A firm that rents spraying machines to farms needs a folding crop-spraying quadcopter. Its customers spray fields that are too wet, steep or tall for a tractor. Crews change every few days, drive between fields with the machine in a pickup, and knock, drop and hose it down. Two people must fold it and lift it aboard by hand.

Between hirers the depot cleans or exchanges the tank and pumps, and doesn't want to disturb the flight equipment for that. Damaged outer parts should be replaceable with ordinary hand tools. The machine works in sun, dust and spray mist, with common crop chemicals.

It must use the firm's own battery packs: 48 V, 20 Ah, 6.7 kg, 160 × 139 mm in plan and 317 mm tall. Their socket faces down under a 28 mm nose, 239 mm above the foot.

This is a middle-priced professional product. Cost matters, but a machine that is out of service in the spraying season costs more.

| Need | Target or limit |
|---|---|
| Yearly volume | 5,000 |
| Liquid carried | 50 L, 50 kg |
| Plan size in flight, over turning rotors | 3.3 × 3.3 m at most |
| Folded plan size | 1.6 × 1.4 m at most |
| Height | 0.9 m at most |
| Mass with packs, tank empty | 60 kg at most |
| Greatest lift, against full weight | 1.8 times at least |
| Power in loaded hover | 13 kW at 48 V |
| Loaded hover on one set of packs | 6 minutes at least |
| Spray flow | 20 L/min at least |
| Drop size, set in flight | 80 to 350 µm |
| Side knock on low-hanging spray gear | 100 N |
| Protection | IP56 |
| Folding; removing tank and pumps | without tools |

# The design

**What 50 kg of liquid asks of the rotors**

I size the structure for 104 kg in the air: 54 kg of machine, which is my sum of pieces and wiring, and 50 kg of liquid. That is 1,020 N, or 255 N a rotor.

Four rotors use the permitted square best. At 3.3 m they could be 1.6 m across, with 8.0 m² of disc. Six in a ring within the same square shrink to about 1.06 m and 5.3 m², which costs about 23% more ideal hover power. Six could survive a motor failure and four can't. That hazard stays open: I must ask the firm whether it can bear it, and have no answer yet. The machine must fall on nobody, so the flight controller has to keep it inside a mapped field cleared of people, with an unsprayed margin still to be worked out.

I stop at 1,397 mm, which leaves 74 mm between the tips on each side. At 1,670 rpm a rotor gives 250 N for 16 N m. Thrust grows with speed squared, so 2,400 rpm gives about 520 N for 33 N m. The direct-drive motor is rated at 18 N m and peaks at 34. A gearbox would allow a smaller motor, but adds a part that wears and needs oil.

Hover at 255 N takes 4 × 16.3 N m × 177 rad/s = 11.5 kW at the shafts, so 13 kW from the packs leaves only 11% for losses. Two packs hold 1,920 Wh. Using 80% of that gives 7.1 minutes; one pack would give half, and fail.

**Keeping chemicals away from the flight equipment**

A tank that lifts out alone would leave dirty pumps among the electronics. So tank, pumps, legs and packs form one module, and the flight platform stands on it. Two hand-operated hooks pull the halves together against six rubber buffers.

At full thrust each kilogram weighs 2,080 N / 104 kg = 20 N. The loaded module, about 75 kg, then puts 750 N on each hook. The buffers add about 450 N, so a hook is designed for 1.2 kN. Its pin goes 7° past centre, so load holds it shut, and a sprung plunger locks the handle.

The module's frame is welded from 20 × 20 × 2.5 mm aluminium box section. The leg tubes are bolted on, since hirers will bend them.

**Folding four arms without a pile-up**

The joint lies 455 mm out, and 630 mm of arm remains beyond it. If the two arms of one side folded toward each other, they would need 1,260 mm between joints 676 mm apart. One would have to lie above the other. Instead all four turn the same way round by 125°, like a pinwheel, and each takes its own side. The blades swing in along the arms.

A 10 mm pin stands 50 mm to one side of the arm's axis, and an over-centre lever on two links closes the other side. Its draw is set to 3 kN by an eye bolt. A catch secures the shut lever, and a plunger locks the folded arm.

Lift bends this joint by 255 N × 0.535 m = 136 N m in hover and 278 N m at full thrust. Latch and pin together clamp with about 5.7 kN; over the face's 36 mm radius that holds 205 N m, though the face's lower edge begins to gape earlier. Above this the arm tips about the upper edge, and latch and pin take up to 7.7 kN, of which the latch bears 4.1 kN. On two arms the rotor's 33 N m also pulls at the latch, 95 mm from the pin, which makes 4.4 kN. This joint needs a load test. Its draw must also rise clearly above 4.4 kN, so that full thrust can't tip the arm, though the lower edge will still gape; the latch's strength, its fatigue from that gaping and the hand force have to be worked out for that.

**Carrying lift from arm to arm**

Outboard the arm is a bought carbon tube, 50 mm across with a 2 mm wall. Full thrust bends it by 520 N × 0.441 m = 229 N m where it leaves its socket, which is 66 MPa. In aluminium it would weigh 310 g instead of 178 g. The inner sleeve is 55 × 2 mm aluminium 6061-T6. At the clamp's mouth it sees 520 N × 0.855 m = 445 N m, or 104 MPa.

Two cast halves clamp both sleeves of a side. Their lift tips the clamp with 2 × 520 N × 0.678 m = 705 N m. Upper and lower bolts are 72 mm apart, so the couple is 9.8 kN. The thin fuselage wall shouldn't bear that: two aluminium beams take the push across the top, and two pairs of keels in the fuselage floor take the pull below.

**Dosing and drops**

Roller pumps wet only a tube and its connectors, which the depot can replace. A diaphragm pump is smaller, but its valves clog. Each pump moves about 10.8 mL a turn, so two at 1,050 rpm give 22.7 L/min.

Pressure nozzles would need new tips for another drop size. A spinning disc needs only another speed. Two 72 mm discs hang under the rear motors, about 460 mm below the blades, where the downwash carries the drops. At 16,000 rpm their rims run at 60 m/s. I expect drops from 70 µm at top speed to 400 µm at full flow.

**What 5,000 a year allows**

There are 20,000 of each hinge half, motor base and pod half, which pays for die-casting in A380. It asks for draft, even walls and machining only at bores, seats and threads. Covers, handles, stalks and blades are injection moulded. Blade sections stay within 6.4 mm, so that they mould without voids, and ribs stiffen the shank.

The tank is rotomoulded HDPE, which gives a hollow body with a notch for packs and pumps; the mould parts through the threaded necks. Cradle and pump bracket are laser cut and bent. Links, hooks and blade plates are blanked, and flat gaskets are die cut. Motors' active parts, packs, radars, pump drives, bearings and tank closures are bought.

**Current and liquid across the folds**

Hover draws 13,000 W / 48 V = 271 A. Each pack socket is rated at 300 A, so one can bear it alone. Copper bars share it out, and AWG8 leads run inside the arms with slack at the folds, over round rubber liners. Rotor leads have no fuses but the packs', since no rotor may drop out. Whether these clear a short before an AWG8 lead burns has still to be worked out. The rear arms carry their spray hoses outside, where a leak can't reach the controllers. On its way up, each hose is held to a leg by a rubber strap that buttons over a stud; a cable tie would have to be cut whenever the module comes off.

**Building and repairing it**

The module is built and leak-tested by itself. The platform grows from the fuselage: sockets and busbars, beams, clamped arm roots, boards, then outer arms with their pods. It is lowered onto the module, latched and connected. Hood, propellers and packs come last. Guards, legs, stalks and blades come off with hand tools; the packs lift out first for any exchange of the module.

**Check against the brief**

- Volume: the processes suit 5,000 a year. Price: not costed.
- Liquid, 50 L and 50 kg: to be tested by filling.
- Plan in flight: met, 2.87 × 2.93 m. Folded: met, about 1.42 × 1.2 m. Height: met, 0.78 m at the highest blade tip.
- Mass: the budget is 46 kg, but my sum of pieces and wiring is about 54 kg. Either meets 60 kg; to be weighed.
- Lift: the rotors give 2,080 / 1,020 = 2.0 by calculation, but the need is missed until the fold latches draw harder. The arms tip above 205 N m, which is 205 / 0.535 = 383 N a rotor, or 1.5 times the full weight, and sooner on the two arms where torque pulls at the latch. Then it is to be tested with the blades and the fold joint.
- Power, 13 kW, and hover, 7.1 minutes: losses have to be worked out against the 11% left for them, then both are to be tested.
- Flow, 22.7 L/min, and drop size: to be tested. At full flow I expect drops above the 350 µm limit, which is a miss. Stronger disc motors must hold the speed up there; their torque and power have to be worked out, and they will weigh more.
- Side knock: the stalk sees about 11 MPa; its screws and the atomiser are to be tested.
- IP56: to be tested. The motors are open and drained, and rely on coated windings and the bearings' lips.
- Folding without tools: all parts work by hand, with about 90 N at the latch lever. The harder draw takes at least 90 × 4.4 / 3 = 132 N, so this stays open until crews have tried it.
- Removing tank and pumps without tools: met. Hooks, plug, hose couplings and hose straps part by hand.
- The firm's packs: size, nose and socket height are drawn as given. Latch, key groove, switch, fuse, reverse-current stop, precharge and CAN are my assumptions, which the firm must confirm.
- Lifting by two: 54 / 2 = 27 kg each, or 20 kg without packs; grips to be tried.
- Knocks and drops: not shown; legs and guards need drop tests.
- Sun and crop chemicals: exposed plastics are stabilised, but solvents can crack PC-ABS. The covers must pass soaking under stress, or change material.

The blades are the weakest point. In glass-filled nylon I estimate 0.93 of the fatigue limit at top flying speed, with flutter only a little above the rotors' top speed. So they are moulded in carbon-filled nylon, which is stiffer but dearer. Stress and flutter have still to be worked out for it, and the blades need spin and fatigue tests before release. The model below has neither the harder latch draw nor the stronger disc motors that I call for; both hold up its release too. The speed controllers' heat and ripple under load aren't shown here, and need both a sum and a test.

design.py (build123d, millimetres) builds the pieces and their assembly, and ends with product, the parts list, where each made piece names the folder of its shop programs. Its other words: bodies: what moves as one, the first standing still; joins: how the copies of a body hold; joints: a tree, each at 0 in the pose drawn; stops: copies that meet at the end of a range; followers: pushed along until they touch; order: each copy with the way it comes from, and how far; show: about six seconds of the product at work; limbs: a latch, tab or flap that bends as part of its piece; carries: the load of its use; yearly: how many are made in a year; spec: the ratings, loads, sizes and flows of such a product; drives: what moves each axis; tools: tool points with their payload; balances: it walks, flies, swims or balances; harnesses: wires and cables with their ends, holds and runs, cut to length. Part 1 of 5:

FILE: design.py
"""Folding 50 L crop-spraying quadcopter. x is forward, y to its left, z up; the feet stand on z = 0."""

from collections import namedtuple
from functools import cache
from math import cos, radians, sin, sqrt, tan

from build123d import *


def rise(run, angle):
    return run * tan(radians(angle))


def polar(r, angle):
    return r * cos(radians(angle)), r * sin(radians(angle))


def circle_of(r, count, start=0):
    return [polar(r, start + k * 360 / count) for k in range(count)]


def both_sides(xs, y):
    return [(x, side * y) for x in xs for side in (1, -1)]


def swung(spot, about, angle):
    """A point of the plane, turned about another."""
    return tuple((Pos(*about) * Rot(0, 0, angle) * Pos(spot[0] - about[0], spot[1] - about[1])).position)[:2]


def facing(at, normal):
    """A place whose z points along normal."""
    return Plane(at, z_dir=normal).location


FLIP = Rot(180, 0, 0)
DRAFT, CORE_DRAFT, PLASTIC_DRAFT = 1.0, 2.0, 0.6
STRETCH = 0.025  # How far rubber is stretched onto a seat, or squeezed into a hole
GASKET, GASKET_FREE = 2, 3  # Foam gaskets: as fitted between their stop collars, and as cut
HEEL_GAP, HEEL_DRAFT = 0.15, 10  # Saddles meet their tube first; then heels outside the screws meet and prop the ears
CLEARANCE = {3: 3.4, 4: 4.5, 5: 5.5, 6: 6.6, 8: 9.0}
PITCH = {3: 0.5, 4: 0.7, 5: 0.8, 6: 1.0, 8: 1.25, 10: 1.5}
TAP_DRILL = {3: 2.5, 4: 3.3, 5: 4.2, 6: 5.0, 8: 6.8, 10: 8.5}
LOCK_THREAD, LOCK_NECK, LOCK_PIN_D, LOCK_STROKE = 10, 7, 6, 8  # Indexing plungers lock the handles and the folded arms

# ---- Skeleton
SWEEP, DIHEDRAL = 42, 4
ARM_LENGTH, FOLD_AT = 990, 455
ROTOR_D, PIVOT_R = 1397, 50
ROTOR_HEADINGS = (13, 151, 136, 24)
BLADE_LAGS = (0, 6, 0, 0, 9, -6, 0, 2)
FOLD_RANGE, LEVER_RANGE, LINK_RANGE, CATCH_RANGE, BLADE_RANGE, HANDLE_RANGE = 125, 130, 129, 8, 112, 53
LEVER_OPEN, LINK_OPEN = 100, 45

# ---- Fuselage: a tub whose rim falls toward the nose
TUB_REAR, TUB_FRONT, TUB_HALF, TUB_CORNER = -84, 318, 100, 12
TUB_FLOOR, TUB_MID, TUB_RIM, RIM_SLOPE = 458, 505, 564, 6
TUB_WALL, TUB_DRAFT, RIM_WIDE, RIM_THICK = 2.5, 1.5, 5, 3
HOOD_SCREWS = both_sides((-62, 125, 290), 109)
HOOD_WALL, HOOD_EAR, HOOD_EDGE = 2.2, 3, 12
HOOD_HOLE = 5  # Room round the screws for the long moulding's shrinkage
HOOD_FRONT_VIEW = [(-105, -40), (105, -40), (100, 20), (62, 56), (-62, 56), (-100, 20)]
HOOD_SIDE_VIEW = [(-89, -40), (324, -40), (319, 20), (285, 38), (170, 50), (-50, 30), (-85, 12)]
HOOD_RIBS = (-30, 0, 30)
BEAM_X, BEAM_BOLT_Z, FLANGE_BOLT_Z, BEAM_SIDE = 52, 37, 34, 16
KEEL_APART, KEEL_THICK, NUT_PAD, NUT_ROOM, NUT_STEP = 16.1, 3, 6, 10, 3
GROMMET_D, LEAD_D, LEAD_APART = 36, 12, 16
PANEL_X, PANEL_Z, PANEL_SIZE, PANEL_SCREW = 222, -12, (160, 52, 9), 66
SHIELD_X, SHIELD_SIZE, SHIELD_SCREW = 291, (44, 130, 28), 72
MAST_X, MAST_Y, MAST_D, MAST_HIGH, MAST_SCREW, MAST_HOLE = 78, 54, 30, 75, 7, 34
PEG_Y, PEG_D, PEG_HIGH = 40, 8, 12

# ---- Electrics in the bay
BOARD_THICK = 1.6
SOCKET_Z, SOCKET_D, SOCKET_FOOT, SOCKET_HOLE = 489, 24, 479, 29
BUSBAR_SIZE, BUSBAR_PLUS, BUSBAR_MINUS = (20, 168, 6), (-69, 497), (-30, 487)
BUSBAR_LUGS = (18, 46, -46, -18, 0)
HUB_AT, HUB_SIZE = (150, 0, 468), (90, 120)
HUB_SCREWS = both_sides((-39, 39), 54)
HUB_PLUGS = dict(J1=(-34, 0), J2=(0, 0), J3=(-36, 42), J4=(-36, 27), J5=(-36, -27), J6=(-36, -42), J7=(-36, 14), J8=(-36, -14),
                 J9=(36, 0), J10=(36, 22), J11=(36, -22), J12=(22, 0))
PILOT_AT, PILOT_SIZE = (245, 0, 468), (50, 90, 24)
PILOT_SCREWS = both_sides((-15, 15), 52)
BEAM_CLIPS, PILOT_CLIPS = [(BEAM_X, y) for y in (38, 25, -25, -38, 12, -12)], both_sides((0,), 20)
RADAR_Z, RADAR_SIZE, RADAR_SCREW = 4, (200, 86, 78), 45
CAMERA_Z, CAMERA_Y, CAMERA_SCREW = -29, -55, 19
TERRAIN_SIZE, TERRAIN_SCREW = (32, 90, 20), 32
PORT_X, PORT_Z, WIRE_HOLE = 118, -5, 14
BREATHER_X, BREATHER_D, SPREADER_D = 88, 30, 21

# ---- Arm clamps, in the tilted plane of one side's arms
CLAMP_OFF, CLAMP_LONG, CLAMP_WALL, CLAMP_GAP = 16, 135, 4, 1
CLAMP_EARS, CLAMP_EAR_OUT, CLAMP_EAR_HIGH, CLAMP_EAR_WIDE = (70, 122), 39, 9, 24
CLAMP_HEEL, CLAMP_HEEL_OUT = (15, 3), 44.5
FLANGE_HALF, FLANGE_HIGH, FLANGE_ROOT, FLANGE_THICK = 66, {1: 46, -1: 43}, 10, 7
CLAMP_RIBS, CLAMP_LEAN = (40, 63.5), DIHEDRAL + TUB_DRAFT
CLAMP_TIE_YS, CLAMP_TIE_THICK, CLAMP_TIE_HIGH = (22, 32), 4.8, 33
SLEEVE_D, SLEEVE_WALL, SLEEVE_FROM, SLEEVE_PEG = 55, 2, 45, 94
TUBE_D, TUBE_WALL = 50, 2
BOND, TUBE_BOND = 0.1, 0.3  # Room for glue on the diameter: between made faces, and round stock tube

# ---- Payload latch
SHAFT_Y, SHAFT_Z, SHAFT_D = 62, 49, 10
HANDLE_HALF, HANDLE_HIGH, HANDLE_BAR, HANDLE_DEEP, HANDLE_WALL = 66, 94, 24, 22, 3
HANDLE_LUG, HANDLE_LOCK_AT = 9, (-14.2, 28.5)  # The lock's pin stands behind the shut handle and in front of the open one
HOOK_THICK, HOOK_WIDE, HOOK_EYE, HOOK_LIP, HOOK_CHEEK = 5, 16, 10.2, 1, 4.4
HOOK_CRANK, HOOK_PAST, HOOK_SWING, HOOK_PIN_D, HOOK_PIN_LONG = 24, 7, 28, 8, 16
HOOK_SEAT, HOOK_SEAT_SLOPE = 3, 6  # The pocket's floor takes up the welded staple's scatter, and leads it to the shank
STAPLE_D, STAPLE_WIDE, STAPLE_HIGH, STAPLE_BEND = 10, 40, 30, 15
BUFFER_SIDE, BUFFER_FREE, BUFFER_YS = 18, 7, ((20, 57), (57,))  # Rear and front seat: their moments about the hooks balance

# ---- Fold hinge: x along the arm from the joint face, the pin on +y, the latch on -y
HINGE_FACE_D, HINGE_WAY_D, HINGE_FLOOR, HINGE_WALL = 72, 44, 5, 3.5
ROOT_LONG, SOCKET_LONG = 60, 94
PIN_Y, PIN_D, KNUCKLE_R, BUSH_D, BUSH_LONG = 50, 10, 15, 12, 8
KNUCKLE_THICK, SOCKET_KNUCKLE_Z, LATCH_THICK = 9, 16.7, 7
STOP_Y, STOP_SPAN, STOP_Z = 34.5, (-7.5, -15.5), 12
FOLD_LOCK_AT, LINER_BORE = (-21.6, 43.2), 38
ANCHOR_SPAN, ANCHOR_D, EYE_BOLT_LONG, CONE_FITTED = (-32, -48), 14, 45, 1.85
PAD_WIDE, PAD_OVER, ROOT_SCREW_X, SOCKET_SCREW_X = 12, 7.5, 45, 84
LATCH_Y, LINK_PIVOT_X, LINK_LONG, LINK_WIDE, LINK_THICK, LATCH_PIN_D = -45, -16, 54, 14, 2.5, 6
CAM_R, CAM_FLAT, CAM_THROW, CAM_PAST, CAM_LIP = 11, 10.7, 2.5, 10, 5
SHOE_X, SHOE_PIN_AT, SHOE_PIN_D, LEDGE_WIDE, LEDGE_CORE_Y, LINK_WAIST = 17, (20.7, -34.3), 3, 14, -32, 11
LEVER_LONG, PADDLE_FROM, PADDLE_HIGH, PADDLE_THICK, LEVER_FIN = 76, 26, 20, 3, 36
CATCH_WIDE, CATCH_FOOT, CATCH_LEAF, CATCH_DEEP = 14, 4, 2, 3

# ---- Motor pod: x along the arm from the motor's axis, z from the arm's axis
POD_FROM, POD_TO, POD_HALF, POD_HIGH, POD_WALL, POD_EDGE = -230, 70, 35, 43, 2.2, 8
POD_RIM = 3
SADDLE_END, SADDLE_WALL, TUBE_SEAL_X = -152, 2.2, -158  # The saddle grips the tube from the pod's inner end to here
SADDLE_SCREW_XS = (-214, -168)
POD_SCREWS, POD_EAR, POD_COLLAR_D = both_sides((*SADDLE_SCREW_XS, 30), 41), 8, 9
POD_HEEL, POD_HEELS = (7, 2.4), both_sides(SADDLE_SCREW_XS, 45.1)
POD_FINS, FIN_SPAN, FIN_HIGH = (-22, -11, 0, 11, 22), (-212, -88), 9
TUBE_END, TUBE_PEG_X = -150, -190
ESC_AT, ESC_SIZE, ESC_THICK = (-42, 0, -34), (200, 60), 2
ESC_SCREWS = both_sides((-95, 16, 95), 25)
BRIDGE_XS, SWITCH_YS = (-79, -48, -17), (7.9, -6.3)  # Each phase's four switches; the upper and the lower row's heat pads
ESC_TERMINALS = dict(J1=(10, 9), J2=(10, -4.5)) | {f"J{n}": (x + 13, -22.6) for n, x in enumerate(BRIDGE_XS, 3)}
ESC_PLUGS = dict(J6=(-94.5, 0), J7=(42, 5))
TERMINAL_SIDE, TERMINAL_HIGH, TERMINAL_GRID, TERMINAL_HOLE = 10, 7, 4.44, 1.85
GAP_PAD_SIZE, GAP_PAD_FITTED = (84, 23, 1.5), 1.2  # Under all switches
GUARD_FROM, GUARD_DEEP, GUARD_WIDE, GUARD_SPAN, GUARD_SCREW_Z = 48, 46, 84, (-64, 56), 22
GUARD_WALL, GUARD_EDGE, GUARD_DRAFT, GUARD_NOTCH = 2.2, 12, 3, (41, 23)

# ---- Motor, in the pod's frame
MOTOR_D, SKIRT_FOOT_D, SKIRT_KNEE, SKIRT_TOP, MOTOR_WALL = 146, 96, 58, 69, 2.5
MOTOR_SCREWS, MOTOR_RIBS, MOTOR_VENTS = [polar(35, a) for a in (30, 150, 210, 330)], 6, 12
PHASE_HOLE_X, PHASE_HOLE_D = -35, 16
MOTOR_HUB_D, MOTOR_PILOT_D, PILOT_CUP = 42, 40, 4.5
BEARING_BORE, BEARING_D, BEARING_WIDE, BEARING_ZS = 17, 35, 10, (48, 88)  # 6003, with two rubber seals and C3 clearance
STATOR_D, STATOR_BORE, STATOR_Z, STATOR_HIGH, STATOR_SLOTS = 136, 96, 76, 27, 36
AIR_GAP, MAGNET_POLES, FLUX_WALL, FLUX_Z, FLUX_HIGH = 0.5, 42, 2, 71, 43
BELL_TOP, BOSS_TOP, BOSS_D, BELL_HUB_Z, BELL_VENTS = 118, 134, 54, 110, 8
SHAFT_SEAT_D, SHAFT_HEAD_D = 20, 24

# ---- Propeller
PROP_SCREWS = circle_of(20, 4, 45)
PLATE_THICK, PLATE_END_R, PLATE_MID_R, ROOT_THICK, ROOT_R, THRUST_WASHER = 4, 17, 29, 15.5, 22, 1
PIVOT_D, PIVOT_LONG = 10, 25  # ISO 7379 shoulder; it is shorter than the stack, so the lock nut sets the washers' friction
# Blade rows: station from the pivot, chord, leading edge ahead of the pivot line, pitch angle, thickness, rise
BLADE_ROWS = [(10, 38, 18, 0, 13, 0), (45, 48, 21, 6, 10, 0), (90, 78, 30, 17, 7, 1), (150, 108, 38, 19, 6.8, 3),
              (230, 106, 38, 16, 6.6, 6), (330, 92, 34, 13, 6.2, 10), (430, 77, 29, 11, 5.4, 15),
              (530, 62, 23, 9, 4.3, 21), (600, 52, 18, 8, 3.4, 25), (ROTOR_D / 2 - PIVOT_R, 38, 9, 7, 2.6, 28)]
BLADE_CAMBER, TRAILING_EDGE = 0.045, 0.9
BLADE_WALL = 6.4  # Thicker sections are flattened to what moulds without voids
SHANK_RIB_YS = {1: (-10.5, -3.5, 3.5, 10.5), -1: (-14, -7, 0, 7, 14)}  # Ribs over and under it by turns stand in for a thick shank
SHANK_WALL, SHANK_RIB_WIDE, SHANK_RIB_HIGHS = 4.5, 3.5, (7.5, 2)
ROOT_SPOKES, ROOT_HUB_R, ROOT_RIM_R = 16, 10, 20.5

# ---- Atomiser, in the pod's frame
STALK_X, STALK_TOP, STALK_SCREW, STALK_FOOT = -16, -50, 31, 4.5
COLLAR_D, COLLAR_END, STALK_D, STALK_END, STALK_WALL = 48, -94, 35, -205, 2.5
HOUSING_TOP, HOUSING_D, HOUSING_END, COVER_THICK = -187, 44, -282, 3
COVER_SCREWS = circle_of(26, 3)
SPINNER_D, SPINNER_HIGH, SPINNER_SCREW = 36, 50, 11
DISC_D, DISC_Z, DISC_VANES, DISC_SHAFT_D, DISC_HUB = 72, -316, 24, 6, 12
FEED_R, FEED_D, FEED_TOP, FEED_KNEE, FEED_BEND, FEED_ANGLE, FEED_NOSE = 33, 10, -262, -295, 20, 50, 15
HOSE_D, HOSE_BORE = 14, 10
HOSE_CLIP_X, HOSE_CLIP_WIDE, HOSE_CLIP_WALL, HOSE_CLOCK = 320, 12, 2.4, 50

# ---- Module frame and legs
RAIL_SIDE, RAIL_WALL, RAIL_Y, RAIL_Z, RAIL_SPAN = 20, 2.5, 175, 440, (-292, 260)
SEAT_XS, FRONT_TUBE_X, SEAT_LONG, SEAT_THICK, SEAT_SCREW, HANGER_Y = (-62, 150), 250, 190, 3, 75, 152
LEG_D, LEG_WALL, LEG_BEND = 28, 1.5, 56
FOOT_Y, FRONT_FOOT, REAR_FOOT, ARCH_SPAN, ARCH_Z = 264, (392, 165), (-105, -324), (118, -76), 188
LEG_REAR_X, LEG_KNEE_Z, LEG_TOP_Z, LEG_END_Y, LEG_BOLTS = -228, 400, 500, 6, (36, 85)
ARCH_PAD_D, ARCH_PAD_LONG = 38, 100
LEG_PLUG_D, LEG_PLUG_LONG = 24.6, 90
STRAP_WIDE, STRAP_THICK, STRAP_REACH = 12, 2, (LEG_D + HOSE_D + 1) / 2  # The delivery hose lies beside the leg
LEG_CLAMP_LONG, LEG_CLAMP_WALL = 240, 3.5
BRACKET_VIEW, BRACKET_WALL, BRACKET_BOLT = [(-46, -14), (46, -14), (60, 82), (-60, 82)], 3, 27

# ---- Tank
TANK_TOP, TANK_WAIST, TANK_WALL, TANK_EDGE, BELLY_SLOPE = 429, 325, 3.5, 36, 22
TANK_HALF = dict(top=272, waist=300, chine=282)
TANK_SIDE_VIEW = [(-178, 140), (250, 140), (256, TANK_WAIST), (217, TANK_TOP), (-176, TANK_TOP), (-200, TANK_WAIST)]
NOTCH_X, NOTCH_HALF, NOTCH_HIGH, NOTCH_LEAN, NOTCH_EDGE = -104, 170, 560, 10, 9
SUMP_X, SUMP_Z, SUMP_HALF, SUMP_EDGE = 10, 82, 72, 24
FILLER_Y, FILLER_D, FILLER_TOP, DRAIN_D, DRAIN_END = 241, 71, 452, 51, 62
FILLER_HOLE, DRAIN_HOLE = 50, 36
CAP_WALL, CAP_RIBS, CAP_SEAL = 3, 12, 2
FILLER_PITCH, DRAIN_PITCH, NECK_TURNS, NECK_BEAD, NECK_PLAY = 6, 5, 2, 2, 0.4  # Container threads S75 x 6 and S55 x 5 (DIN 51)

# ---- Batteries
BATTERY_SPAN, BATTERY_Y, BATTERY_WIDE, BATTERY_Z, BATTERY_HIGH = (-280, -120), 72, 139, 296, 317
BATTERY_NOSE, BATTERY_NOSE_Z = 28, 535
CRADLE_SPAN, SHEET, SHEET_BEND = (-266, -134), 2, 3
GUIDE_HIGH, GUIDE_WALL, GUIDE_SCREW_XS = 66, 3.2, (-276, -140)
BATTERY_LEAD_IN, KEY_Y, KEY_DEEP = 5, 45, 9  # The pack's tapered foot; the rib that refuses a reversed pack
PACK_LATCH_SPAN, PACK_LATCH_WIDE, PACK_LATCH_THICK, PACK_BARB = (370, 545), 30, 3, 3

# ---- Pumps: z along the shaft from the bracket's face, x toward the ports
PUMP_X, PUMP_Y, PUMP_Z, PUMP_TILT = -158, 90, 152, 45
PUMP_BRACKET_SPAN, PUMP_BOLTS = (-212, -122), both_sides((-190, -146), 68)
STRUT_AT, STRUT_D = (-194, 188), 12
TRACK_R, CASSETTE_WALL, CASSETTE_HIGH, CASSETTE_NOSE = 38, 3, 32, 50
PUMP_SHAFT_D, PUMP_PILOT_D, PUMP_SCREWS = 8, 22, circle_of(17.5, 4)
CASSETTE_EARS = [(-45, 0), (30, 45), (30, -45)]
ROLLER_D, ROLLER_LONG, ROLLER_PIN_D, ROLLER_R = 21.4, 20.6, 6, 24  # They press both tube walls 17.5% thinner
ROLLERS = circle_of(ROLLER_R, 3, 60)
NEEDLE_D, NEEDLE_LONG = 10, 9  # HK0609: two in each roller, which turns at 3,400 rpm under 100 N
CHEEK_D, CHEEK_THICK, CHEEK_ZS = 62, 3, (4, 28)
PUMP_BOX_SIZE, PUMP_BOX_WALL, PUMP_BOX_RIM, PUMP_BOARD_SIZE = (78, 118, 48), 2.2, 3, (64, 72)
PUMP_BOARD_SCREWS, PUMP_BOX_HOLES = both_sides((-27, 27), 31), both_sides((-18, 18), 46)
PUMP_PLUGS = dict(J1=(14, 21), J2=(-16, 21), J3=(-16, -21), J4=(16, -21))

# ---- Places that follow from the sizes
SIDES = [Rot(0, 0, turn) * Pos(0, TUB_HALF, TUB_MID) * Rot(DIHEDRAL, 0, 0) * Pos(0, CLAMP_OFF, 0) for turn in (0, 180)]
VEE = [Rot(0, 0, SWEEP), Rot(0, 0, 180 - SWEEP)]
ARMS = [side * leg for side in SIDES for leg in VEE]  # front left, rear left, rear right, front right
FOLDS = [arm * Pos(FOLD_AT, 0, 0) for arm in ARMS]
PODS = [arm * Pos(ARM_LENGTH, 0, 0) for arm in ARMS]
ARM_HEADINGS = (SWEEP, 180 - SWEEP, 180 + SWEEP, -SWEEP)
ROTORS = [pod * Rot(0, 0, rotor - arm) for pod, rotor, arm in zip(PODS, ROTOR_HEADINGS, ARM_HEADINGS)]
STALKS = [pod * Pos(STALK_X, 0, 0) for pod in PODS[1:3]]
HANDLES = [side * Pos(0, SHAFT_Y, SHAFT_Z) for side in SIDES]
LEFT_WALL, RIGHT_WALL, FRONT_WALL = (Rot(0, 0, turn) * Pos(0, -reach, TUB_MID) * Rot(90 + TUB_DRAFT, 0, 0)
                                     for turn, reach in ((180, TUB_HALF), (0, TUB_HALF), (90, TUB_FRONT)))
SIDE_WALLS = [LEFT_WALL, RIGHT_WALL]
PANELS = [LEFT_WALL * Pos(-PANEL_X, PANEL_Z), RIGHT_WALL * Pos(PANEL_X, PANEL_Z)]
PORT = LEFT_WALL * Pos(-PORT_X, PORT_Z)
RADAR, CAMERA = FRONT_WALL * Pos(0, RADAR_Z), FRONT_WALL * Pos(CAMERA_Y, CAMERA_Z)
CHIN, BREATHER = (Pos(x, 0, TUB_FLOOR) * FLIP for x in (SHIELD_X, BREATHER_X))
RIM = Pos(0, 0, TUB_RIM) * Rot(0, RIM_SLOPE, 0)
HOOD = RIM * Pos(0, 0, GASKET)
BAY_FLOOR = TUB_FLOOR + TUB_WALL
BEAM_Z = TUB_MID + BEAM_BOLT_Z
MASTS = [Pos(MAST_X, side * MAST_Y, BEAM_Z + BEAM_SIDE / 2) for side in (1, -1)]
MAST_SCREWS = both_sides((BEAM_X - MAST_X,), MAST_SCREW)
UPPER_BOLTS = [Pos(x, FLANGE_ROOT - CLAMP_OFF, 0) * Rot(DRAFT - 90, 0, 0) * Pos(0, -BEAM_BOLT_Z - 1) for x in (BEAM_X, -BEAM_X)]
LOWER_BOLTS = [Pos(x, -CLAMP_OFF, 0) * Rot(-90 - CLAMP_LEAN, 0, 0) * Pos(0, FLANGE_BOLT_Z, FLANGE_THICK) for x in (BEAM_X, -BEAM_X)]
CLAMP_SCREWS = [tuple((leg * Pos(x, y)).position)[:2] for leg in VEE for x, y in both_sides(CLAMP_EARS, CLAMP_EAR_OUT)]
LEVER_PIVOT_X = LINK_PIVOT_X + LINK_LONG
CAM_CENTRE = polar(CAM_THROW, 180 + CAM_PAST)
LINK_Z = LATCH_THICK / 2 + 0.2
ROOT_KNUCKLE_Z = SOCKET_KNUCKLE_Z + KNUCKLE_THICK + 0.2
CAM_AT = (LEVER_PIVOT_X + CAM_CENTRE[0], LATCH_Y + CAM_CENTRE[1])
ROOT_CHEEK_Z = ROOT_KNUCKLE_Z - (KNUCKLE_THICK - LATCH_THICK) / 2
FOLD_LOCK = Pos(*FOLD_LOCK_AT, ROOT_CHEEK_Z + LATCH_THICK / 2 + rise(FOLD_LOCK_AT[0] + 7, DRAFT))
HANDLE_LOCK = facing((-HANDLE_HALF - HANDLE_LUG, *HANDLE_LOCK_AT), (-1, 0, 0))
GAP_PAD_AT, ESC_TOP = (ESC_AT[0] + BRIDGE_XS[1], sum(SWITCH_YS) / 2), ESC_AT[2] + ESC_THICK
BLADE_Z = BOSS_TOP + PLATE_THICK + THRUST_WASHER + ROOT_THICK / 2
SPACER_HIGH = ROOT_THICK + 2 * THRUST_WASHER
PROP_TOP = BOSS_TOP + 2 * PLATE_THICK + SPACER_HIGH
PIVOTS = [rotor * Rot(0, 0, turn) * Pos(PIVOT_R, 0, 0) for rotor in ROTORS for turn in (0, 180)]
RAIL_TOP, RAIL_IN = RAIL_Z + RAIL_SIDE / 2, RAIL_Y - RAIL_SIDE / 2
LEG_FRONT_Z, LEG_REAR_Y = RAIL_Z - (RAIL_SIDE + LEG_D) / 2, RAIL_Y + (RAIL_SIDE + LEG_D) / 2
BRACKET_BOLT_XS = [LEG_REAR_X + k * BRACKET_BOLT for k in (-1, 0, 1)]
TANK_SCREWS, TANK_HANGERS = both_sides(SEAT_XS, SEAT_SCREW), both_sides(SEAT_XS, HANGER_Y)
SOCKET_SCREWS, PANEL_SCREWS, SHIELD_SCREWS = both_sides((-BEAM_X,), BATTERY_Y), circle_of(PANEL_SCREW, 2), both_sides((0,), SHIELD_SCREW)
PUMPS = [Plane((PUMP_X, side * PUMP_Y, PUMP_Z), (cos(radians(PUMP_TILT)), 0, -sin(radians(PUMP_TILT))), (0, side, 0)).location for side in (1, -1)]
PUMP_TUBE_R, PUMP_TUBE_Z = TRACK_R - HOSE_D / 2, (CASSETTE_WALL + CASSETTE_HIGH) / 2
PUMP_BOX_X = (PUMP_BOLTS[0][0] + PUMP_BOLTS[-1][0]) / 2
PUMP_BOX = Pos(PUMP_BOX_X, 0, BATTERY_Z - 2 * SHEET - GASKET - PUMP_BOX_SIZE[2])
PUMP_BOARD_Z, MODULE_CABLE_D = 10, 6

# Flat lands on which gates are trimmed off: middle, outward, width, depth along the pull
Gate = namedtuple("Gate", "at out wide deep")
CLAMP_TIP = (VEE[0] * Pos(CLAMP_EARS[1] + CLAMP_EAR_WIDE / 2 - 7, CLAMP_EAR_OUT)).position
CLAMP_GATES = {up: Gate((CLAMP_TIP.X, CLAMP_TIP.Y + 7.8, up * (CLAMP_GAP + 3)), (0, 1, 0), 8, 6) for up in (1, -1)}
HINGE_GATES = {way: Gate((2 * way, 0, HINGE_FACE_D / 2), (0, 0, 1), 8, 4) for way in (1, -1)}
POD_GATES = {up: Gate((POD_TO + POD_RIM, 0, up * (GASKET / 2 + 1)), (1, 0, 0), 46, 2) for up in (1, -1)}
BASE_GATE, BELL_GATE = Gate((MOTOR_D / 2 - 1, 0, SKIRT_TOP - 2.5), (1, 0, 0), 9, 5), Gate((MOTOR_D / 2, 0, FLUX_Z + FLUX_HIGH + 1.2), (1, 0, 0), 12, 2.4)
SPACER_GATE, BLADE_GATE = Gate((BOSS_D / 2, 0, 1), (1, 0, 0), 4, 2), Gate((-ROOT_R, 0, 0), (-1, 0, 0), 4, 3)
PANEL_GATE, TROUGH_GATE = Gate((0, PANEL_SIZE[1] / 2, 0.6), (0, 1, 0), 4, 1.2), Gate((-LEG_D / 2 - LEG_CLAMP_WALL, 0, -2.8), (-1, 0, 0), 6, 1.6)


def leg_y(z):
    """The legs lean in from the feet to the rails."""
    return FOOT_Y + (LEG_REAR_Y - FOOT_Y) * (z - LEG_D / 2) / (LEG_KNEE_Z - LEG_D / 2)


# ======================================================================== Sketches and features
ADD, CUT, KEEP = Mode.ADD, Mode.SUBTRACT, Mode.INTERSECT
STANDING, HANGING = (Align.CENTER, Align.CENTER, Align.MIN), (Align.CENTER, Align.CENTER, Align.MAX)
Bore = namedtuple("Bore", "place d depth kind", defaults=["drill"])  # runs along -z of its place; drill, ream, tap or blind tap


def disc(d, at=(0, 0)):
    with BuildSketch() as sketch:
        with Locations(at):
            Circle(d / 2)
    return sketch.sketch


def tile(length, width, corner=0, at=(0, 0), turn=0):
    with BuildSketch() as sketch:
        with Locations(at):
            if corner:
                RectangleRounded(length, width, corner, rotation=turn)
            else:
                Rectangle(length, width, rotation=turn)
    return sketch.sketch


def figure(points, corner=0):
    clockwise = sum(a[0] * b[1] - a[1] * b[0] for a, b in zip(points, [*points[1:], points[0]])) < 0
    with BuildSketch() as sketch:
        Polygon(*(points[::-1] if clockwise else points), align=None)
        if corner:
            fillet(sketch.vertices(), corner)
    return sketch.sketch


def belt(*rounds):
    """The outline round circles (x, y, r), listed anticlockwise."""
    ends = []
    for (xa, ya, ra), (xb, yb, rb) in zip(rounds, [*rounds[1:], rounds[0]]):
        along = Vector(xb - xa, yb - ya)
        lean, way = (ra - rb) / along.length, along.normalized()
        out = way * lean + Vector(way.Y, -way.X) * sqrt(1 - lean * lean)
        ends.append((Vector(xa, ya) + out * ra, Vector(xb, yb) + out * rb))
    with BuildSketch() as sketch:
        with BuildLine():
            for (start, end), (onward, _) in zip(ends, [*ends[1:], ends[0]]):
                Line(start, end)
                TangentArc(end, onward, tangent=end - start)
        make_face()
    return sketch.sketch


def dee(d, flat):
    """A round section with one flat, that far from its axis."""
    with BuildSketch() as sketch:
        Circle(d / 2)
        with Locations((flat + d / 2, 0)):
            Rectangle(d, d, mode=CUT)
    return sketch.sketch


def hexagon(across):
    return figure(circle_of(across / sqrt(3), 6))


def prism(sketch, start, end, draft=0, mode=ADD, on=Location()):
    """Extrudes a sketch from z = start to z = end of a place; with draft it narrows toward end."""
    solid = extrude(sketch, abs(end - start), dir=(0, 0, 1), taper=draft, mode=Mode.PRIVATE).solid()
    solid = solid.mirror(Plane.XY) if end < start else solid
    add(solid.moved(on * Pos(0, 0, start)), mode=mode)


def posts(d, spots, start, end, draft=0, mode=ADD, on=Location()):
    """Round bosses or cored holes, d across at start."""
    high, tip = abs(end - start), d / 2 - rise(abs(end - start), draft)
    with Locations(*[on * Pos(*spot, start) * (FLIP if end < start else Location()) for spot in spots]):
        if draft:
            Cone(d / 2, tip, high, align=STANDING, mode=mode)
        else:
            Cylinder(d / 2, high, align=STANDING, mode=mode)


def post(d, start, end, draft=0, mode=ADD, on=Location()):
    posts(d, [(0, 0)], start, end, draft, mode, on)


def brick(xs, ys, zs, mode=ADD, on=Location()):
    with Locations(on * Pos(*(sum(span) / 2 for span in (xs, ys, zs)))):
        Box(*(abs(b - a) for a, b in (xs, ys, zs)), mode=mode)


def turned(profile, mode=ADD, on=Location(), corner=0):
    """Revolves an outline of (r, z) about z of a place."""
    add(revolve(Plane.XZ * figure(profile, corner), Axis.Z, mode=Mode.PRIVATE).moved(on), mode=mode)


def gate_land(gate, back=1.2, pull=(0, 0, 1)):
    prism(tile(gate.deep, gate.wide), -back, 0, on=Plane(gate.at, pull, gate.out).location)


def drill(bores):
    for size in dict.fromkeys((bore.d, bore.depth) for bore in bores):
        with Locations(*[bore.place for bore in bores if (bore.d, bore.depth) == size]):
            Cylinder(size[0] / 2, size[1], align=HANGING, mode=CUT)
    for bore in bores:
        if bore.kind == "blind tap":
            r, depth = TAP_DRILL[bore.d] / 2, bore.depth + 3 * PITCH[bore.d]
            turned([(0, 0), (r, 0), (r, -depth), (0, -depth - 0.6 * r)], CUT, bore.place)


def bores(spots, z, d, depth, kind="drill", on=Location()):
    return [Bore(on * Pos(*spot, z), d, depth, kind) for spot in spots]


def pebble(front_view, side_view, edge, inset=0):
    """A faceted body with round edges, from its views along x (y, z) and along y (x, z); inset gives the room in it."""
    with BuildPart() as body:
        for plane, view, mode in ((Plane.YZ, front_view, ADD), (Plane.XZ, side_view, KEEP)):
            with BuildSketch(plane):
                add(figure(view))
                offset(amount=-edge, kind=Kind.INTERSECTION)
            extrude(amount=1000, both=True, mode=mode)
        offset(amount=edge - inset, kind=Kind.ARC)
    return body.part


def cushion(xs, half, high, edge, inset=0, draft=CORE_DRAFT):
    """A drafted box with a rounded top at z = high, xs long and 2 x half wide at z = 0; it runs on below."""
    def view(a, b):
        low = -2 * edge
        return [(a + rise(low, draft), low), (b - rise(low, draft), low), (b - rise(high, draft), high), (a + rise(high, draft), high)]
    return pebble(view(-half, half), view(*xs), edge, inset)


def bent(points, radius, d, wall=0):
    """A rod or tube through points, with one bend radius."""
    with BuildPart() as rod:
        with BuildLine() as path:
            FilletPolyline(*points, radius=radius)
        with BuildSketch(Plane(points[0], z_dir=Vector(points[1]) - Vector(points[0]))):
            Circle(d / 2)
            if wall:
                Circle(d / 2 - wall, mode=CUT)
        sweep(path=path.wire())
    return rod.part


def ring(d, bore, high):
    with BuildPart() as part:
        post(d, 0, high)
        post(bore, 0, high, mode=CUT)
    return part.part


def lead_bush(hole, bore, length):
    """A collared rubber bush that is squeezed into a hole."""
    r = hole * (1 + STRETCH) / 2
    with BuildPart() as bush:
        turned([(bore / 2 + 1, -1.5), (r + 2, -1.5), (r + 2, 0), (r + 0.25, 0), (r, length), (bore / 2, length), (bore / 2, 0)])
    return bush.part


ALONG_X, ALONG_Y = Plane.YZ.location, Plane.XZ.location  # sketches in (y, z), rising to +x; in (x, z), rising to -y


# ======================================================================== Fuselage
def tub_plan(z, inset=0):
    grow = rise(z - TUB_MID, TUB_DRAFT) - inset
    return tile(TUB_FRONT - TUB_REAR + 2 * grow, 2 * (TUB_HALF + grow), TUB_CORNER + grow, ((TUB_FRONT + TUB_REAR) / 2, 0))


def rim_plan(inset=0):
    """The outline that the tub's rim, the gasket and the hood share."""
    rear, front = (x / cos(radians(RIM_SLOPE)) for x in (TUB_REAR, TUB_FRONT))
    grow = RIM_WIDE - inset
    return tile(front - rear + 2 * grow, 2 * (TUB_HALF + grow), TUB_CORNER + grow, ((front + rear) / 2, 0))


def shifted(spots, by):
    return [(x + by[0], y + by[1]) for x, y in spots]


def ear(spot, d, reach):
    """A screw's ear on a side wall: round outside, running toward y = 0."""
    x, y = spot
    return tile(d, d + reach, d / 2 - 0.5, (x, y - reach / 2 * (1 if y > 0 else -1)))


def tub_body(inset):
    with BuildPart() as body:
        prism(tub_plan(TUB_RIM + 20, inset), TUB_RIM + 20, TUB_FLOOR + inset, TUB_DRAFT)
        fillet(body.edges().group_by(Axis.Z)[0], 4 - inset)
    return body.part


def fuselage_bores():
    """The screws of panels, shield, sockets and boards end in blind holes, so that the bay stays sealed."""
    through = dict(z=1, depth=TUB_WALL + 2)
    holes = bores(HOOD_SCREWS, 0, 4, 8, "tap", RIM)
    holes += bores(shifted(HUB_SCREWS, HUB_AT) + shifted(PILOT_SCREWS, PILOT_AT), HUB_AT[2], 3, 6, "blind tap")
    holes += bores(SOCKET_SCREWS, SOCKET_FOOT, 5, 10, "blind tap") + bores(SHIELD_SCREWS, 0, 4, 6.5, "blind tap", CHIN)
    for wall, panel in zip(SIDE_WALLS, PANELS):
        holes += bores([(0, 0)], d=GROMMET_D, on=wall, **through) + bores(PANEL_SCREWS, 0, 4, 8.5, "blind tap", panel)
    holes += [Bore(side * bolt * Pos(0, 0, -4.5), CLEARANCE[8], 5) for side in SIDES for bolt in UPPER_BOLTS]
    holes += [Bore(side * bolt * Pos(0, 0, 1 - FLANGE_THICK), CLEARANCE[8], NUT_PAD + 2) for side in SIDES for bolt in LOWER_BOLTS]
    holes += bores([(0, 0)], d=16.2, on=PORT, **through) + bores([(0, 0)], PEG_HIGH, BREATHER_D, PEG_HIGH + TUB_WALL, on=BREATHER)
    for unit, apart, screw in ((RADAR, RADAR_SCREW, 5), (CAMERA, CAMERA_SCREW, 3)):
        holes += bores([(0, 0)], d=WIRE_HOLE, on=unit, **through) + bores([(-apart, 0), (apart, 0)], d=CLEARANCE[screw], on=unit, **through)
    holes += bores([(0, 0)], d=WIRE_HOLE, on=CHIN, **through) + bores(both_sides((0,), TERRAIN_SCREW), d=CLEARANCE[3], on=CHIN, **through)
    return holes + [Bore(facing((TUB_REAR - 1, side * BATTERY_Y, SOCKET_Z), (-1, 0, 0)), SOCKET_HOLE, 6) for side in (1, -1)]


@cache
def fuselage_casting():
    with BuildPart() as inside:  # Keels, nut pads and the panels' screw posts
        # Twin keels tie the arm clamps' lower bolts across the floor; they hold each nut by its flats, on a thick pad.
        # A step sets the nut at the bolt's height, and a forked wall backs it while the bolt starts
        for x in (BEAM_X, -BEAM_X):
            brick((x - KEEL_APART / 2, x + KEEL_APART / 2), (-TUB_HALF, TUB_HALF), (BAY_FLOOR, SOCKET_FOOT))
        prism(tub_plan(TUB_MID, NUT_PAD), TUB_MID, TUB_FLOOR, TUB_DRAFT, CUT)
        for x in (BEAM_X, -BEAM_X):
            for side in (1, -1):
                prism(tile(KEEL_THICK, 2 * TUB_HALF, 0, (x + side * KEEL_APART / 2, 0)), BAY_FLOOR, SOCKET_FOOT, DRAFT)
        back = TUB_HALF - rise(FLANGE_BOLT_Z, TUB_DRAFT) - NUT_PAD - NUT_ROOM
        for x, side in both_sides((BEAM_X, -BEAM_X), 1):
            brick((x - KEEL_APART / 2, x + KEEL_APART / 2), (side * (back - 1), side * TUB_HALF), (BAY_FLOOR, BAY_FLOOR + NUT_STEP))
            for dx in (-6.5, 6.5):
                prism(tile(4.4, KEEL_THICK, 0, (x + dx, side * (back - 1))), BAY_FLOOR, SOCKET_FOOT, DRAFT)
        for x, y in both_sides((PANEL_X - PANEL_SCREW, PANEL_X + PANEL_SCREW), TUB_HALF):
            prism(tile(9.2, 29, 3, (x, y)), BAY_FLOOR, TUB_MID + PANEL_Z + 4.5, DRAFT)
        add(tub_body(1), mode=KEEP)
    with BuildPart() as tub:
        add(tub_body(0))
        split(bisect_by=Plane(RIM), keep=Keep.BOTTOM)
        prism(rim_plan(), 0, -RIM_THICK, RIM_SLOPE + CORE_DRAFT, on=RIM)
        for spot in HOOD_SCREWS:
            prism(ear(spot, 12, 8), 0, -7, RIM_SLOPE + CORE_DRAFT, on=RIM)
        add(tub_body(TUB_WALL), mode=CUT)
        add(inside.part)
        # Bosses for the boards, the battery sockets and the shield
        posts(7.5, shifted(HUB_SCREWS, HUB_AT) + shifted(PILOT_SCREWS, PILOT_AT), BAY_FLOOR, HUB_AT[2], 3)
        for spot in SOCKET_SCREWS:
            prism(tile(KEEL_APART, 10.6, 0, spot), BAY_FLOOR, SOCKET_FOOT, DRAFT)
        posts(3.9, SOCKET_SCREWS, SOCKET_FOOT, SOCKET_FOOT - 12, CORE_DRAFT, CUT)
        posts(9, shifted(SHIELD_SCREWS, (SHIELD_X, 0)), BAY_FLOOR, TUB_FLOOR + 11.5, 3)
        posts(PEG_D, both_sides(SEAT_XS, PEG_Y), TUB_FLOOR, TUB_FLOOR - PEG_HIGH + 3, CORE_DRAFT)
        posts(PEG_D - 0.8, both_sides(SEAT_XS, PEG_Y), TUB_FLOOR - PEG_HIGH + 3, TUB_FLOOR - PEG_HIGH, 25)
        post(SPREADER_D, -TUB_WALL, 0, 3, CUT, BREATHER)
    return tub.part


def make_fuselage():
    with BuildPart() as tub:
        add(fuselage_casting())
        drill(fuselage_bores())
    return tub.part


BEAM_HALF = TUB_HALF - TUB_WALL + rise(BEAM_BOLT_Z, TUB_DRAFT)


def beam_bores():
    ends = [Pos(-x, 0, -BEAM_Z) * side * UPPER_BOLTS[0] * Pos(0, 0, -7) for side, x in zip(SIDES, (BEAM_X, -BEAM_X))]
    masts = [(0, side * MAST_Y + y) for side in (1, -1) for _, y in MAST_SCREWS]
    return [Bore(end, 8, 21, "blind tap") for end in ends] + bores(masts, BEAM_SIDE / 2, 4, BEAM_SIDE, "tap")


def make_beam():
    """Strut between the two arm clamps"""
    half, mitre = BEAM_SIDE / 2, rise(BEAM_SIDE / 2, TUB_DRAFT)
    with BuildPart() as beam:
        prism(figure([(mitre - BEAM_HALF, -half), (BEAM_HALF - mitre, -half), (BEAM_HALF + mitre, half), (-BEAM_HALF - mitre, half)]), -half,
              half, on=ALONG_X)
        drill(beam_bores())
    return beam.part


def make_hood_gasket():
    with BuildPart() as gasket:
        with BuildSketch():
            add(rim_plan())
            add(rim_plan(RIM_WIDE + 1.5), mode=CUT)
        extrude(amount=GASKET_FREE)
    return gasket.part


def hood_body(inset=0):
    return pebble(HOOD_FRONT_VIEW, HOOD_SIDE_VIEW, HOOD_EDGE, inset)


def hood_bores():
    return [Bore(HOOD.inverse() * mast * Pos(0, 0, MAST_HIGH), MAST_HOLE, MAST_HIGH - 15) for mast in MASTS]


@cache
def hood_moulding():
    (nose_x, nose_z), (crown_x, crown_z) = HOOD_SIDE_VIEW[3:5]
    bonnet = Plane(((nose_x + crown_x) / 2, 0, (nose_z + crown_z) / 2), (nose_x - crown_x, 0, nose_z - crown_z), (crown_z - nose_z, 0, nose_x - crown_x))
    with BuildPart() as hood:
        add(hood_body())
        prism(rim_plan(), 0, HOOD_WALL, CORE_DRAFT)
        for spot in HOOD_SCREWS:
            prism(ear(spot, 12, 10), 0, HOOD_EAR, CORE_DRAFT)
        for y in HOOD_RIBS:
            prism(tile(95, 5, 2, (0, y)), -0.5, 1.2, 20, on=bonnet.location)
        add(hood_body(HOOD_WALL), mode=CUT)
        split(bisect_by=Plane.XY)
        posts(8, HOOD_SCREWS, 0, -GASKET, CORE_DRAFT)
        posts(HOOD_HOLE, HOOD_SCREWS, -GASKET, HOOD_EAR, mode=CUT)
    return hood.part


def make_hood():
    with BuildPart() as hood:
        add(hood_moulding())
        drill(hood_bores())
    return hood.part


def make_side_panel():
    length, width, high = PANEL_SIZE
    with BuildPart() as panel:
        add(cushion((-length / 2, length / 2), width / 2, high, 6, draft=25))
        for y in (-12, -4, 4, 12):
            prism(tile(104, 2.6, 1, (0, y)), high, high + 1.5, 10)
        add(cushion((-length / 2, length / 2), width / 2, high, 6, 2, 25), mode=CUT)
        split(bisect_by=Plane.XY)
        gate_land(PANEL_GATE)
        posts(9, PANEL_SCREWS, high - 1, 0, DRAFT)
        posts(CLEARANCE[4] + 0.2, PANEL_SCREWS, high, 0, PLASTIC_DRAFT, CUT)
    return panel.part


def make_bottom_shield():
    """Radome over the terrain radar."""
    length, width, high = SHIELD_SIZE
    with BuildPart() as shield:
        add(cushion((-length / 2, length / 2), width / 2, high, 8))
        for spot in SHIELD_SCREWS:
            prism(ear(spot, 14, 8), 0, 3, CORE_DRAFT)
        add(cushion((-length / 2, length / 2), width / 2, high, 8, 2), mode=CUT)
        split(bisect_by=Plane.XY)
        posts(CLEARANCE[4], SHIELD_SCREWS, 0, 3, mode=CUT)
    return shield.part


def make_antenna_mast():
    with BuildPart() as mast:
        post(MAST_D, 0, MAST_HIGH, DRAFT)
        prism(tile(26, 26, 4, (BEAM_X - MAST_X + 5, 0)), 0, 3, CORE_DRAFT)
        post(MAST_D - 5, 0, MAST_HIGH - 3, DRAFT, CUT)
        post(12.2, MAST_HIGH - 3, MAST_HIGH, mode=CUT)
        posts(CLEARANCE[4], MAST_SCREWS, 0, 3, mode=CUT)
    return mast.part


def make_wall_grommet():
    """Seals the bay from an arm clamp, and grips both arms' leads"""
    leads = [(-LEAD_APART / 2, 0), (LEAD_APART / 2, 0)]
    with BuildPart() as grommet:
        post(GROMMET_D + 6, -TUB_WALL - 2.5, -TUB_WALL)
        post(GROMMET_D * (1 + STRETCH), -TUB_WALL, 0)
        posts(LEAD_D, leads, -TUB_WALL - 2.5, 0, mode=CUT)
    return grommet.part


def make_mast_bush():
    return lead_bush(MAST_HOLE, 27.6, 4)


def make_socket_bush():
    """Seals a battery socket in the rear wall"""
    return lead_bush(SOCKET_HOLE, SOCKET_D * (1 - STRETCH), 3)


def busbar_bores():
    return bores([(0, y) for y in BUSBAR_LUGS], BUSBAR_SIZE[2], 5, BUSBAR_SIZE[2], "tap")


def busbar_blank():
    with BuildPart() as bar:
        prism(tile(*BUSBAR_SIZE[:2], 4), 0, BUSBAR_SIZE[2])
        posts(CLEARANCE[6], both_sides((0,), BATTERY_Y), 0, BUSBAR_SIZE[2], mode=CUT)
    return bar.part


def make_busbar():
    with BuildPart() as bar:
        add(busbar_blank())
        drill(busbar_bores())
    return bar.part


def bare_board(size, screws, *holes, thick=BOARD_THICK):
    with BuildPart() as board:
        prism(tile(*size, 3), 0, thick)
        posts(3.2, screws, 0, thick, mode=CUT)
        for spots, d in holes:
            posts(d, spots, 0, thick, mode=CUT)
    return board.part


def make_hub_board():
    return bare_board(HUB_SIZE, HUB_SCREWS)


def make_esc_board():
    pins = [(x + i * TERMINAL_GRID, y + j * TERMINAL_GRID) for x, y in ESC_TERMINALS.values() for i in (-1, 0, 1) for j in (-1, 0, 1)]
    return bare_board(ESC_SIZE, ESC_SCREWS, ([(STALK_X - ESC_AT[0], 0)], WIRE_HOLE), (pins, TERMINAL_HOLE), thick=ESC_THICK)


def make_pump_board():
    return bare_board(PUMP_BOARD_SIZE, PUMP_BOARD_SCREWS)


# ======================================================================== Arm clamps and payload latches
def vee(d, length):
    """Two rounds that meet at the crotch, along the arms of one side; their ends lean for draft."""
    with BuildPart() as part:
        post(d, -60, length + 1, on=VEE[0] * ALONG_X)
        lean = rise(d, CORE_DRAFT)
        prism(figure([(-70, -d), (length - lean, -d), (length, 0), (length - lean, d), (-70, d)]), -d, d, mode=KEEP, on=VEE[0] * ALONG_Y)
        split(bisect_by=Plane.YZ)
        mirror(about=Plane.YZ)
    return part.part


def clamp_wall_y(z):
    return rise(z, CLAMP_LEAN) - CLAMP_OFF


def clamp_gusset(x, up):
    """A rib from the flange, beside a bolt, to the crown of a saddle."""
    reach, high = rise(abs(x), SWEEP), up * (FLANGE_HIGH[up] - 2)
    with BuildPart() as rib:
        prism(figure([(-30, 0), (reach, 0), (reach - 1, up * (SLEEVE_D / 2 + 2)), (-6, high), (-30, high)]), x - 4, x + 4, on=ALONG_X)
        prism(tile(4.4, 200, 0, (x, 0)), 0, up * FLANGE_HIGH[up], DRAFT, KEEP)
    return rib.part


@cache
def clamp_casting(up):
    """One half of an arm clamp: up is 1 for the upper, -1 for the lower."""
    gap, top = up * CLAMP_GAP, up * FLANGE_HIGH[up]
    if up > 0:
        face = [(FLANGE_ROOT - CLAMP_OFF - rise(z, DRAFT), z) for z in (0, top)]
    else:
        face = [(clamp_wall_y(z) + FLANGE_THICK / cos(radians(CLAMP_LEAN)), z) for z in (0, top)]
    with BuildPart() as clamp:
        prism(figure([(-40, 0), *face, (-40, top)]), -FLANGE_HALF - 1, FLANGE_HALF + 1, on=ALONG_X)
        prism(tile(2 * FLANGE_HALF, 100), 0, top, DRAFT, KEEP)
        add(vee(SLEEVE_D + 2 * CLAMP_WALL, CLAMP_LONG))
        for way in (1, -1):
            reach = rise(FLANGE_HALF - 2, SWEEP)
            prism(figure([(0, -30), (way * (FLANGE_HALF - 2), -30), (way * (FLANGE_HALF - 2), reach), (0, 0)]), 0, up * CLAMP_WALL)
            for x in CLAMP_RIBS:
                add(clamp_gusset(way * x, up))
        for leg in VEE:
            for spot in both_sides(CLAMP_EARS, CLAMP_EAR_OUT - 8):
                prism(tile(CLAMP_EAR_WIDE, 31, 7, spot), 0, gap + up * CLAMP_EAR_HIGH, CORE_DRAFT, on=leg)
        if up > 0:
            for way in (1, -1):
                add(handle_lug(way < 0).moved(Pos(way * (HANDLE_HALF + 0.5 + HANDLE_LUG / 2), SHAFT_Y, SHAFT_Z)))
                prism(tile(26, 4, 1.5, (way * 48, 5.5 - CLAMP_OFF)), 0, 18, CORE_DRAFT, CUT)  # Cores out the flange's root
        else:
            for y in CLAMP_TIE_YS:  # Webs across the crotch tie the saddles, which the lift pulls apart
                prism(tile(2 * CLAMP_RIBS[0], CLAMP_TIE_THICK, 0, (0, y)), 0, -CLAMP_TIE_HIGH, DRAFT)
        gate_land(CLAMP_GATES[up], 3)
        add(vee(SLEEVE_D, CLAMP_LONG + 10), mode=CUT)
        split(bisect_by=Plane((0, 0, gap), z_dir=(0, 0, up)))
        split(bisect_by=Plane((0, -CLAMP_OFF, 0), z_dir=(0, 1, -rise(1, CLAMP_LEAN))))
        for leg in VEE:
            for spot in both_sides(CLAMP_EARS, CLAMP_HEEL_OUT):
                prism(tile(*CLAMP_HEEL, 1.2, spot), gap, up * HEEL_GAP / 2, HEEL_DRAFT, on=leg)
        if up < 0:
            for leg in VEE:  # Pegs clock the sleeves
                posts(5.9, [(SLEEVE_PEG, 0)], -SLEEVE_D / 2 - 1, -SLEEVE_D / 2 + SLEEVE_WALL, 3, on=leg)
    return clamp.part


def handle_lug(with_lock):
    back = [(*HANDLE_LOCK_AT, LOCK_THREAD), (HANDLE_LOCK_AT[0] - LOCK_THREAD, -27, 1)] if with_lock else [(-13, -27, 1)]
    with BuildPart() as lug:
        prism(belt((0, 0, 11), *back, (13, -27, 1)), -HANDLE_LUG, HANDLE_LUG, on=ALONG_X)
        prism(tile(HANDLE_LUG + 2 * rise(18, DRAFT), 80), -30, 42, DRAFT, KEEP)
    return lug.part

def clamp_bores(up):
    if up < 0:
        return bores(CLAMP_SCREWS, -CLAMP_GAP, 6, CLAMP_EAR_HIGH,
                     "tap") + [Bore(bolt * Pos(0, 0, -FLANGE_THICK) * FLIP, CLEARANCE[8], FLANGE_THICK + 1) for bolt in LOWER_BOLTS]
    lugs = [Bore(facing((way * (HANDLE_HALF + HANDLE_LUG + 1), SHAFT_Y, SHAFT_Z), (way, 0, 0)), SHAFT_D, HANDLE_LUG + 2, "ream") for way in (1, -1)]
    lugs.append(Bore(Pos(0, SHAFT_Y, SHAFT_Z) * HANDLE_LOCK, LOCK_THREAD, HANDLE_LUG, "tap"))
    return bores(CLAMP_SCREWS, CLAMP_GAP + CLAMP_EAR_HIGH, CLEARANCE[6], CLAMP_EAR_HIGH) + lugs + [Bore(bolt * Pos(0, 0, -7) * FLIP, CLEARANCE[8], 8)
                                                                                                   for bolt in UPPER_BOLTS]


def arm_clamp(up):
    with BuildPart() as clamp:
        add(clamp_casting(up))
        drill(clamp_bores(up))
    return clamp.part


def make_upper_clamp():
    return arm_clamp(1)


def make_lower_clamp():
    return arm_clamp(-1)


STAPLE_BAR = tuple((HANDLES[0].inverse() * Pos(0, RAIL_Y, RAIL_TOP + STAPLE_HIGH)).position)[1:]
HOOK_PIN_AT = swung(tuple(Vector(STAPLE_BAR).normalized() * -HOOK_CRANK), (0, 0), -HOOK_PAST)  # Past the line from the staple through the shaft


def handle_bores():
    shaft = [Bore(facing((way * HANDLE_HALF, 0, 0), (way, 0, 0)), SHAFT_D, HANDLE_HALF) for way in (1, -1)]
    return shaft + [Bore(facing((HANDLE_HALF, *HOOK_PIN_AT), (1, 0, 0)), HOOK_PIN_D + 0.1, HANDLE_HALF + HOOK_PIN_LONG / 2)]  # Drill and drift pass one leg


def hook_slot():
    with BuildPart() as slot:
        prism(tile(HOOK_THICK + 1.2, HANDLE_BAR + 6), HANDLE_DEEP / 2, HANDLE_WALL - HANDLE_DEEP / 2, PLASTIC_DRAFT, on=ALONG_Y)
    return slot.part


@cache
def handle_moulding():
    """A loop of channel section, open toward the fuselage; its origin lies on the shaft."""
    half, bar, wall = HANDLE_DEEP / 2, HANDLE_BAR, HANDLE_WALL
    high, middle = HANDLE_HIGH + bar / 2, (0, (HANDLE_HIGH - bar / 2) / 2)

    def loop(inset, corner):
        return tile(2 * (HANDLE_HALF - inset), high - 2 * inset, corner, middle)

    def shell(inset):
        foot, shoulder = 6, 32
        return belt(*[(x * (HANDLE_HALF - r), z, r - inset) for x, z, r in
                      ((-1, foot - bar / 2, foot), (1, foot - bar / 2, foot), (1, HANDLE_HIGH - shoulder, shoulder),
                       (-1, HANDLE_HIGH - shoulder, shoulder))])
    with BuildPart() as handle:
        prism(shell(0), half, -half, PLASTIC_DRAFT, on=ALONG_Y)
        fillet(handle.edges().group_by(Axis.Y)[-1], 3)
        prism(shell(wall), half, wall - half, DRAFT, CUT, ALONG_Y)
        prism(loop(bar - wall, 12), wall - half, half, DRAFT, on=ALONG_Y)
        for x in (-36, 36):
            prism(tile(3.6, bar - wall, 0, (x, 0)), wall - half, half, PLASTIC_DRAFT, on=ALONG_Y)
        for x in (-24, 0, 24):
            prism(tile(2, bar - wall, 0, (x, HANDLE_HIGH - bar / 2)), wall - half, half, PLASTIC_DRAFT, on=ALONG_Y)
        prism(loop(bar, 9), -half, half, DRAFT, CUT, ALONG_Y)
        for way in (1, -1):  # Two cheeks carry the hook's pin down to the shaft
            cheek = tile(HOOK_CHEEK, HOOK_CRANK + bar / 2 + 8, 1, (way * (HOOK_THICK + 1.4 + HOOK_CHEEK) / 2, (HOOK_CRANK - bar / 2 + 9) / 2))
            prism(cheek, 1 - half, half, PLASTIC_DRAFT, on=ALONG_Y)
        add(hook_slot(), mode=CUT)
    return handle.part


def make_handle():
    with BuildPart() as handle:
        add(handle_moulding())
        drill(handle_bores())
    return handle.part


def make_hook():
    """Flat in (y, z) of the handle, on whose pin it hangs. The handle draws it up against the buffers and past centre, until the shank
    lies on the shaft; so the load holds it shut, with the staple in the toe's pocket. Opening lowers it; then its nose meets the handle,
    which swings it clear."""
    (y, z), r, shank, play = STAPLE_BAR, STAPLE_D / 2, (HANDLE_SHAFT.play - SHAFT_D) / 2, 0.25
    far = (y - HOOK_SEAT, z - play + rise(HOOK_SEAT, HOOK_SEAT_SLOPE))
    inner, back, toe, lip, face = shank - HOOK_WIDE, y + r + HOOK_WIDE, far[0] - r - 2, far[1] - r + HOOK_LIP, HANDLE_DEEP / 2
    nose = [swung(spot, HOOK_PIN_AT, HOOK_SWING) for spot in ((face, 22), (face, 8), (face + 6, 8), (face + 6, 16), (face + 3, 24))]
    with BuildPart() as hook:
        with BuildSketch():
            add(figure([(HOOK_PIN_AT[0] - 3, HOOK_PIN_AT[1] + 9), (inner, 14), (inner, -14), (y + r, z + 20), (y + r, lip), (toe, lip),
                        (toe, z - r - 6), (y, z - r - 14), (back - 5, z - r - 14), (back, z - r - 5), (back, z + 22), (shank, -10), (shank, 10),
                        (HOOK_PIN_AT[0] + 4, HOOK_PIN_AT[1] - 5)], 1.2))
            add([disc(2 * HOOK_EYE, HOOK_PIN_AT), figure(nose, 1.2), tile(r + 1, r, 0, (y + (r + 1) / 2, z - r / 2 - play))])
            add([belt((y, z - play, r), (*far, r)), disc(HOOK_PIN_D, HOOK_PIN_AT)], mode=CUT)
        extrude(amount=HOOK_THICK)
    return hook.part


STAPLE_PATH = [(-STAPLE_WIDE / 2, 0, 0), (-STAPLE_WIDE / 2, 0, STAPLE_HIGH), (STAPLE_WIDE / 2, 0, STAPLE_HIGH), (STAPLE_WIDE / 2, 0, 0)]


def make_staple():
    return bent(STAPLE_PATH, STAPLE_BEND, STAPLE_D)


# Headed pins: nominal d, its play, grip from the head to the clip, and the DIN 6799 clip's groove, outside and thickness
Pin = namedtuple("Pin", "d play grip groove clip thick")
HINGE_PIN = Pin(PIN_D, 0.05, 2 * ROOT_KNUCKLE_Z + KNUCKLE_THICK + 0.4, 8, 16, 1)  # Ground
LATCH_PIN = Pin(LATCH_PIN_D, 0.15, 2 * (LINK_Z + LINK_THICK) + 0.2, 5, 11, 0.7)
HANDLE_SHAFT = Pin(SHAFT_D, 0.15, 2 * (HANDLE_HALF + 0.5 + HANDLE_LUG) + 0.4, 8, 16, 1)
PIN_TAIL = 3.5


def pin_profile(pin):
    r, head, high, tip = (pin.d - pin.play) / 2, pin.d * 0.75, pin.d * 0.3, -pin.grip - PIN_TAIL
    return [(0, tip), (r - 0.6, tip), (r, tip + 0.6), (r, 0), (head, 0), (head, high - 0.5), (head - 0.5, high), (0, high)]


def headed_pin(pin):
    groove = (-pin.grip, -pin.grip - pin.thick - 0.05)
    with BuildPart() as part:
        turned(pin_profile(pin))
        post(pin.d, *groove, mode=CUT)
        post(pin.groove, *groove)
    return part.part


def make_hinge_pin():
    return headed_pin(HINGE_PIN)


def make_latch_pin():
    return headed_pin(LATCH_PIN)


def make_handle_shaft():
    return headed_pin(HANDLE_SHAFT)


# ======================================================================== Arms and fold hinges
SLEEVE_TO = FOLD_AT - HINGE_FLOOR


def sleeve_bores():
    pins = [Pos(FOLD_AT - ROOT_SCREW_X, 0, 0) * turn * Pos(0, 0, SLEEVE_D / 2) for turn in (Location(), FLIP)]
    return [Bore(pin, 5.4, 5) for pin in pins] + [Bore(Pos(SLEEVE_PEG, 0, -SLEEVE_D / 2) * FLIP, 6, 5)]


def make_sleeve():
    with BuildPart() as sleeve:
        post(SLEEVE_D, SLEEVE_FROM, SLEEVE_TO, on=ALONG_X)
        post(SLEEVE_D - 2 * SLEEVE_WALL, SLEEVE_FROM, SLEEVE_TO, mode=CUT, on=ALONG_X)
        drill(sleeve_bores())
    return sleeve.part


HOSE_DROP = (SLEEVE_D + HOSE_D) / 2 + HOSE_CLIP_WALL


def make_hose_clip():
    """A rubber band that hangs the hose under a rear arm's sleeve."""
    half, eyes = HOSE_CLIP_WIDE / 2, ((SLEEVE_D, (0, 0)), (HOSE_D, (0, -HOSE_DROP)))
    with BuildPart() as clip:
        for d, spot in eyes:
            posts(d + 2 * HOSE_CLIP_WALL, [spot], -half, half)
        for d, spot in eyes:
            posts(d * (1 - STRETCH), [spot], -half, half, mode=CUT)
    return clip.part
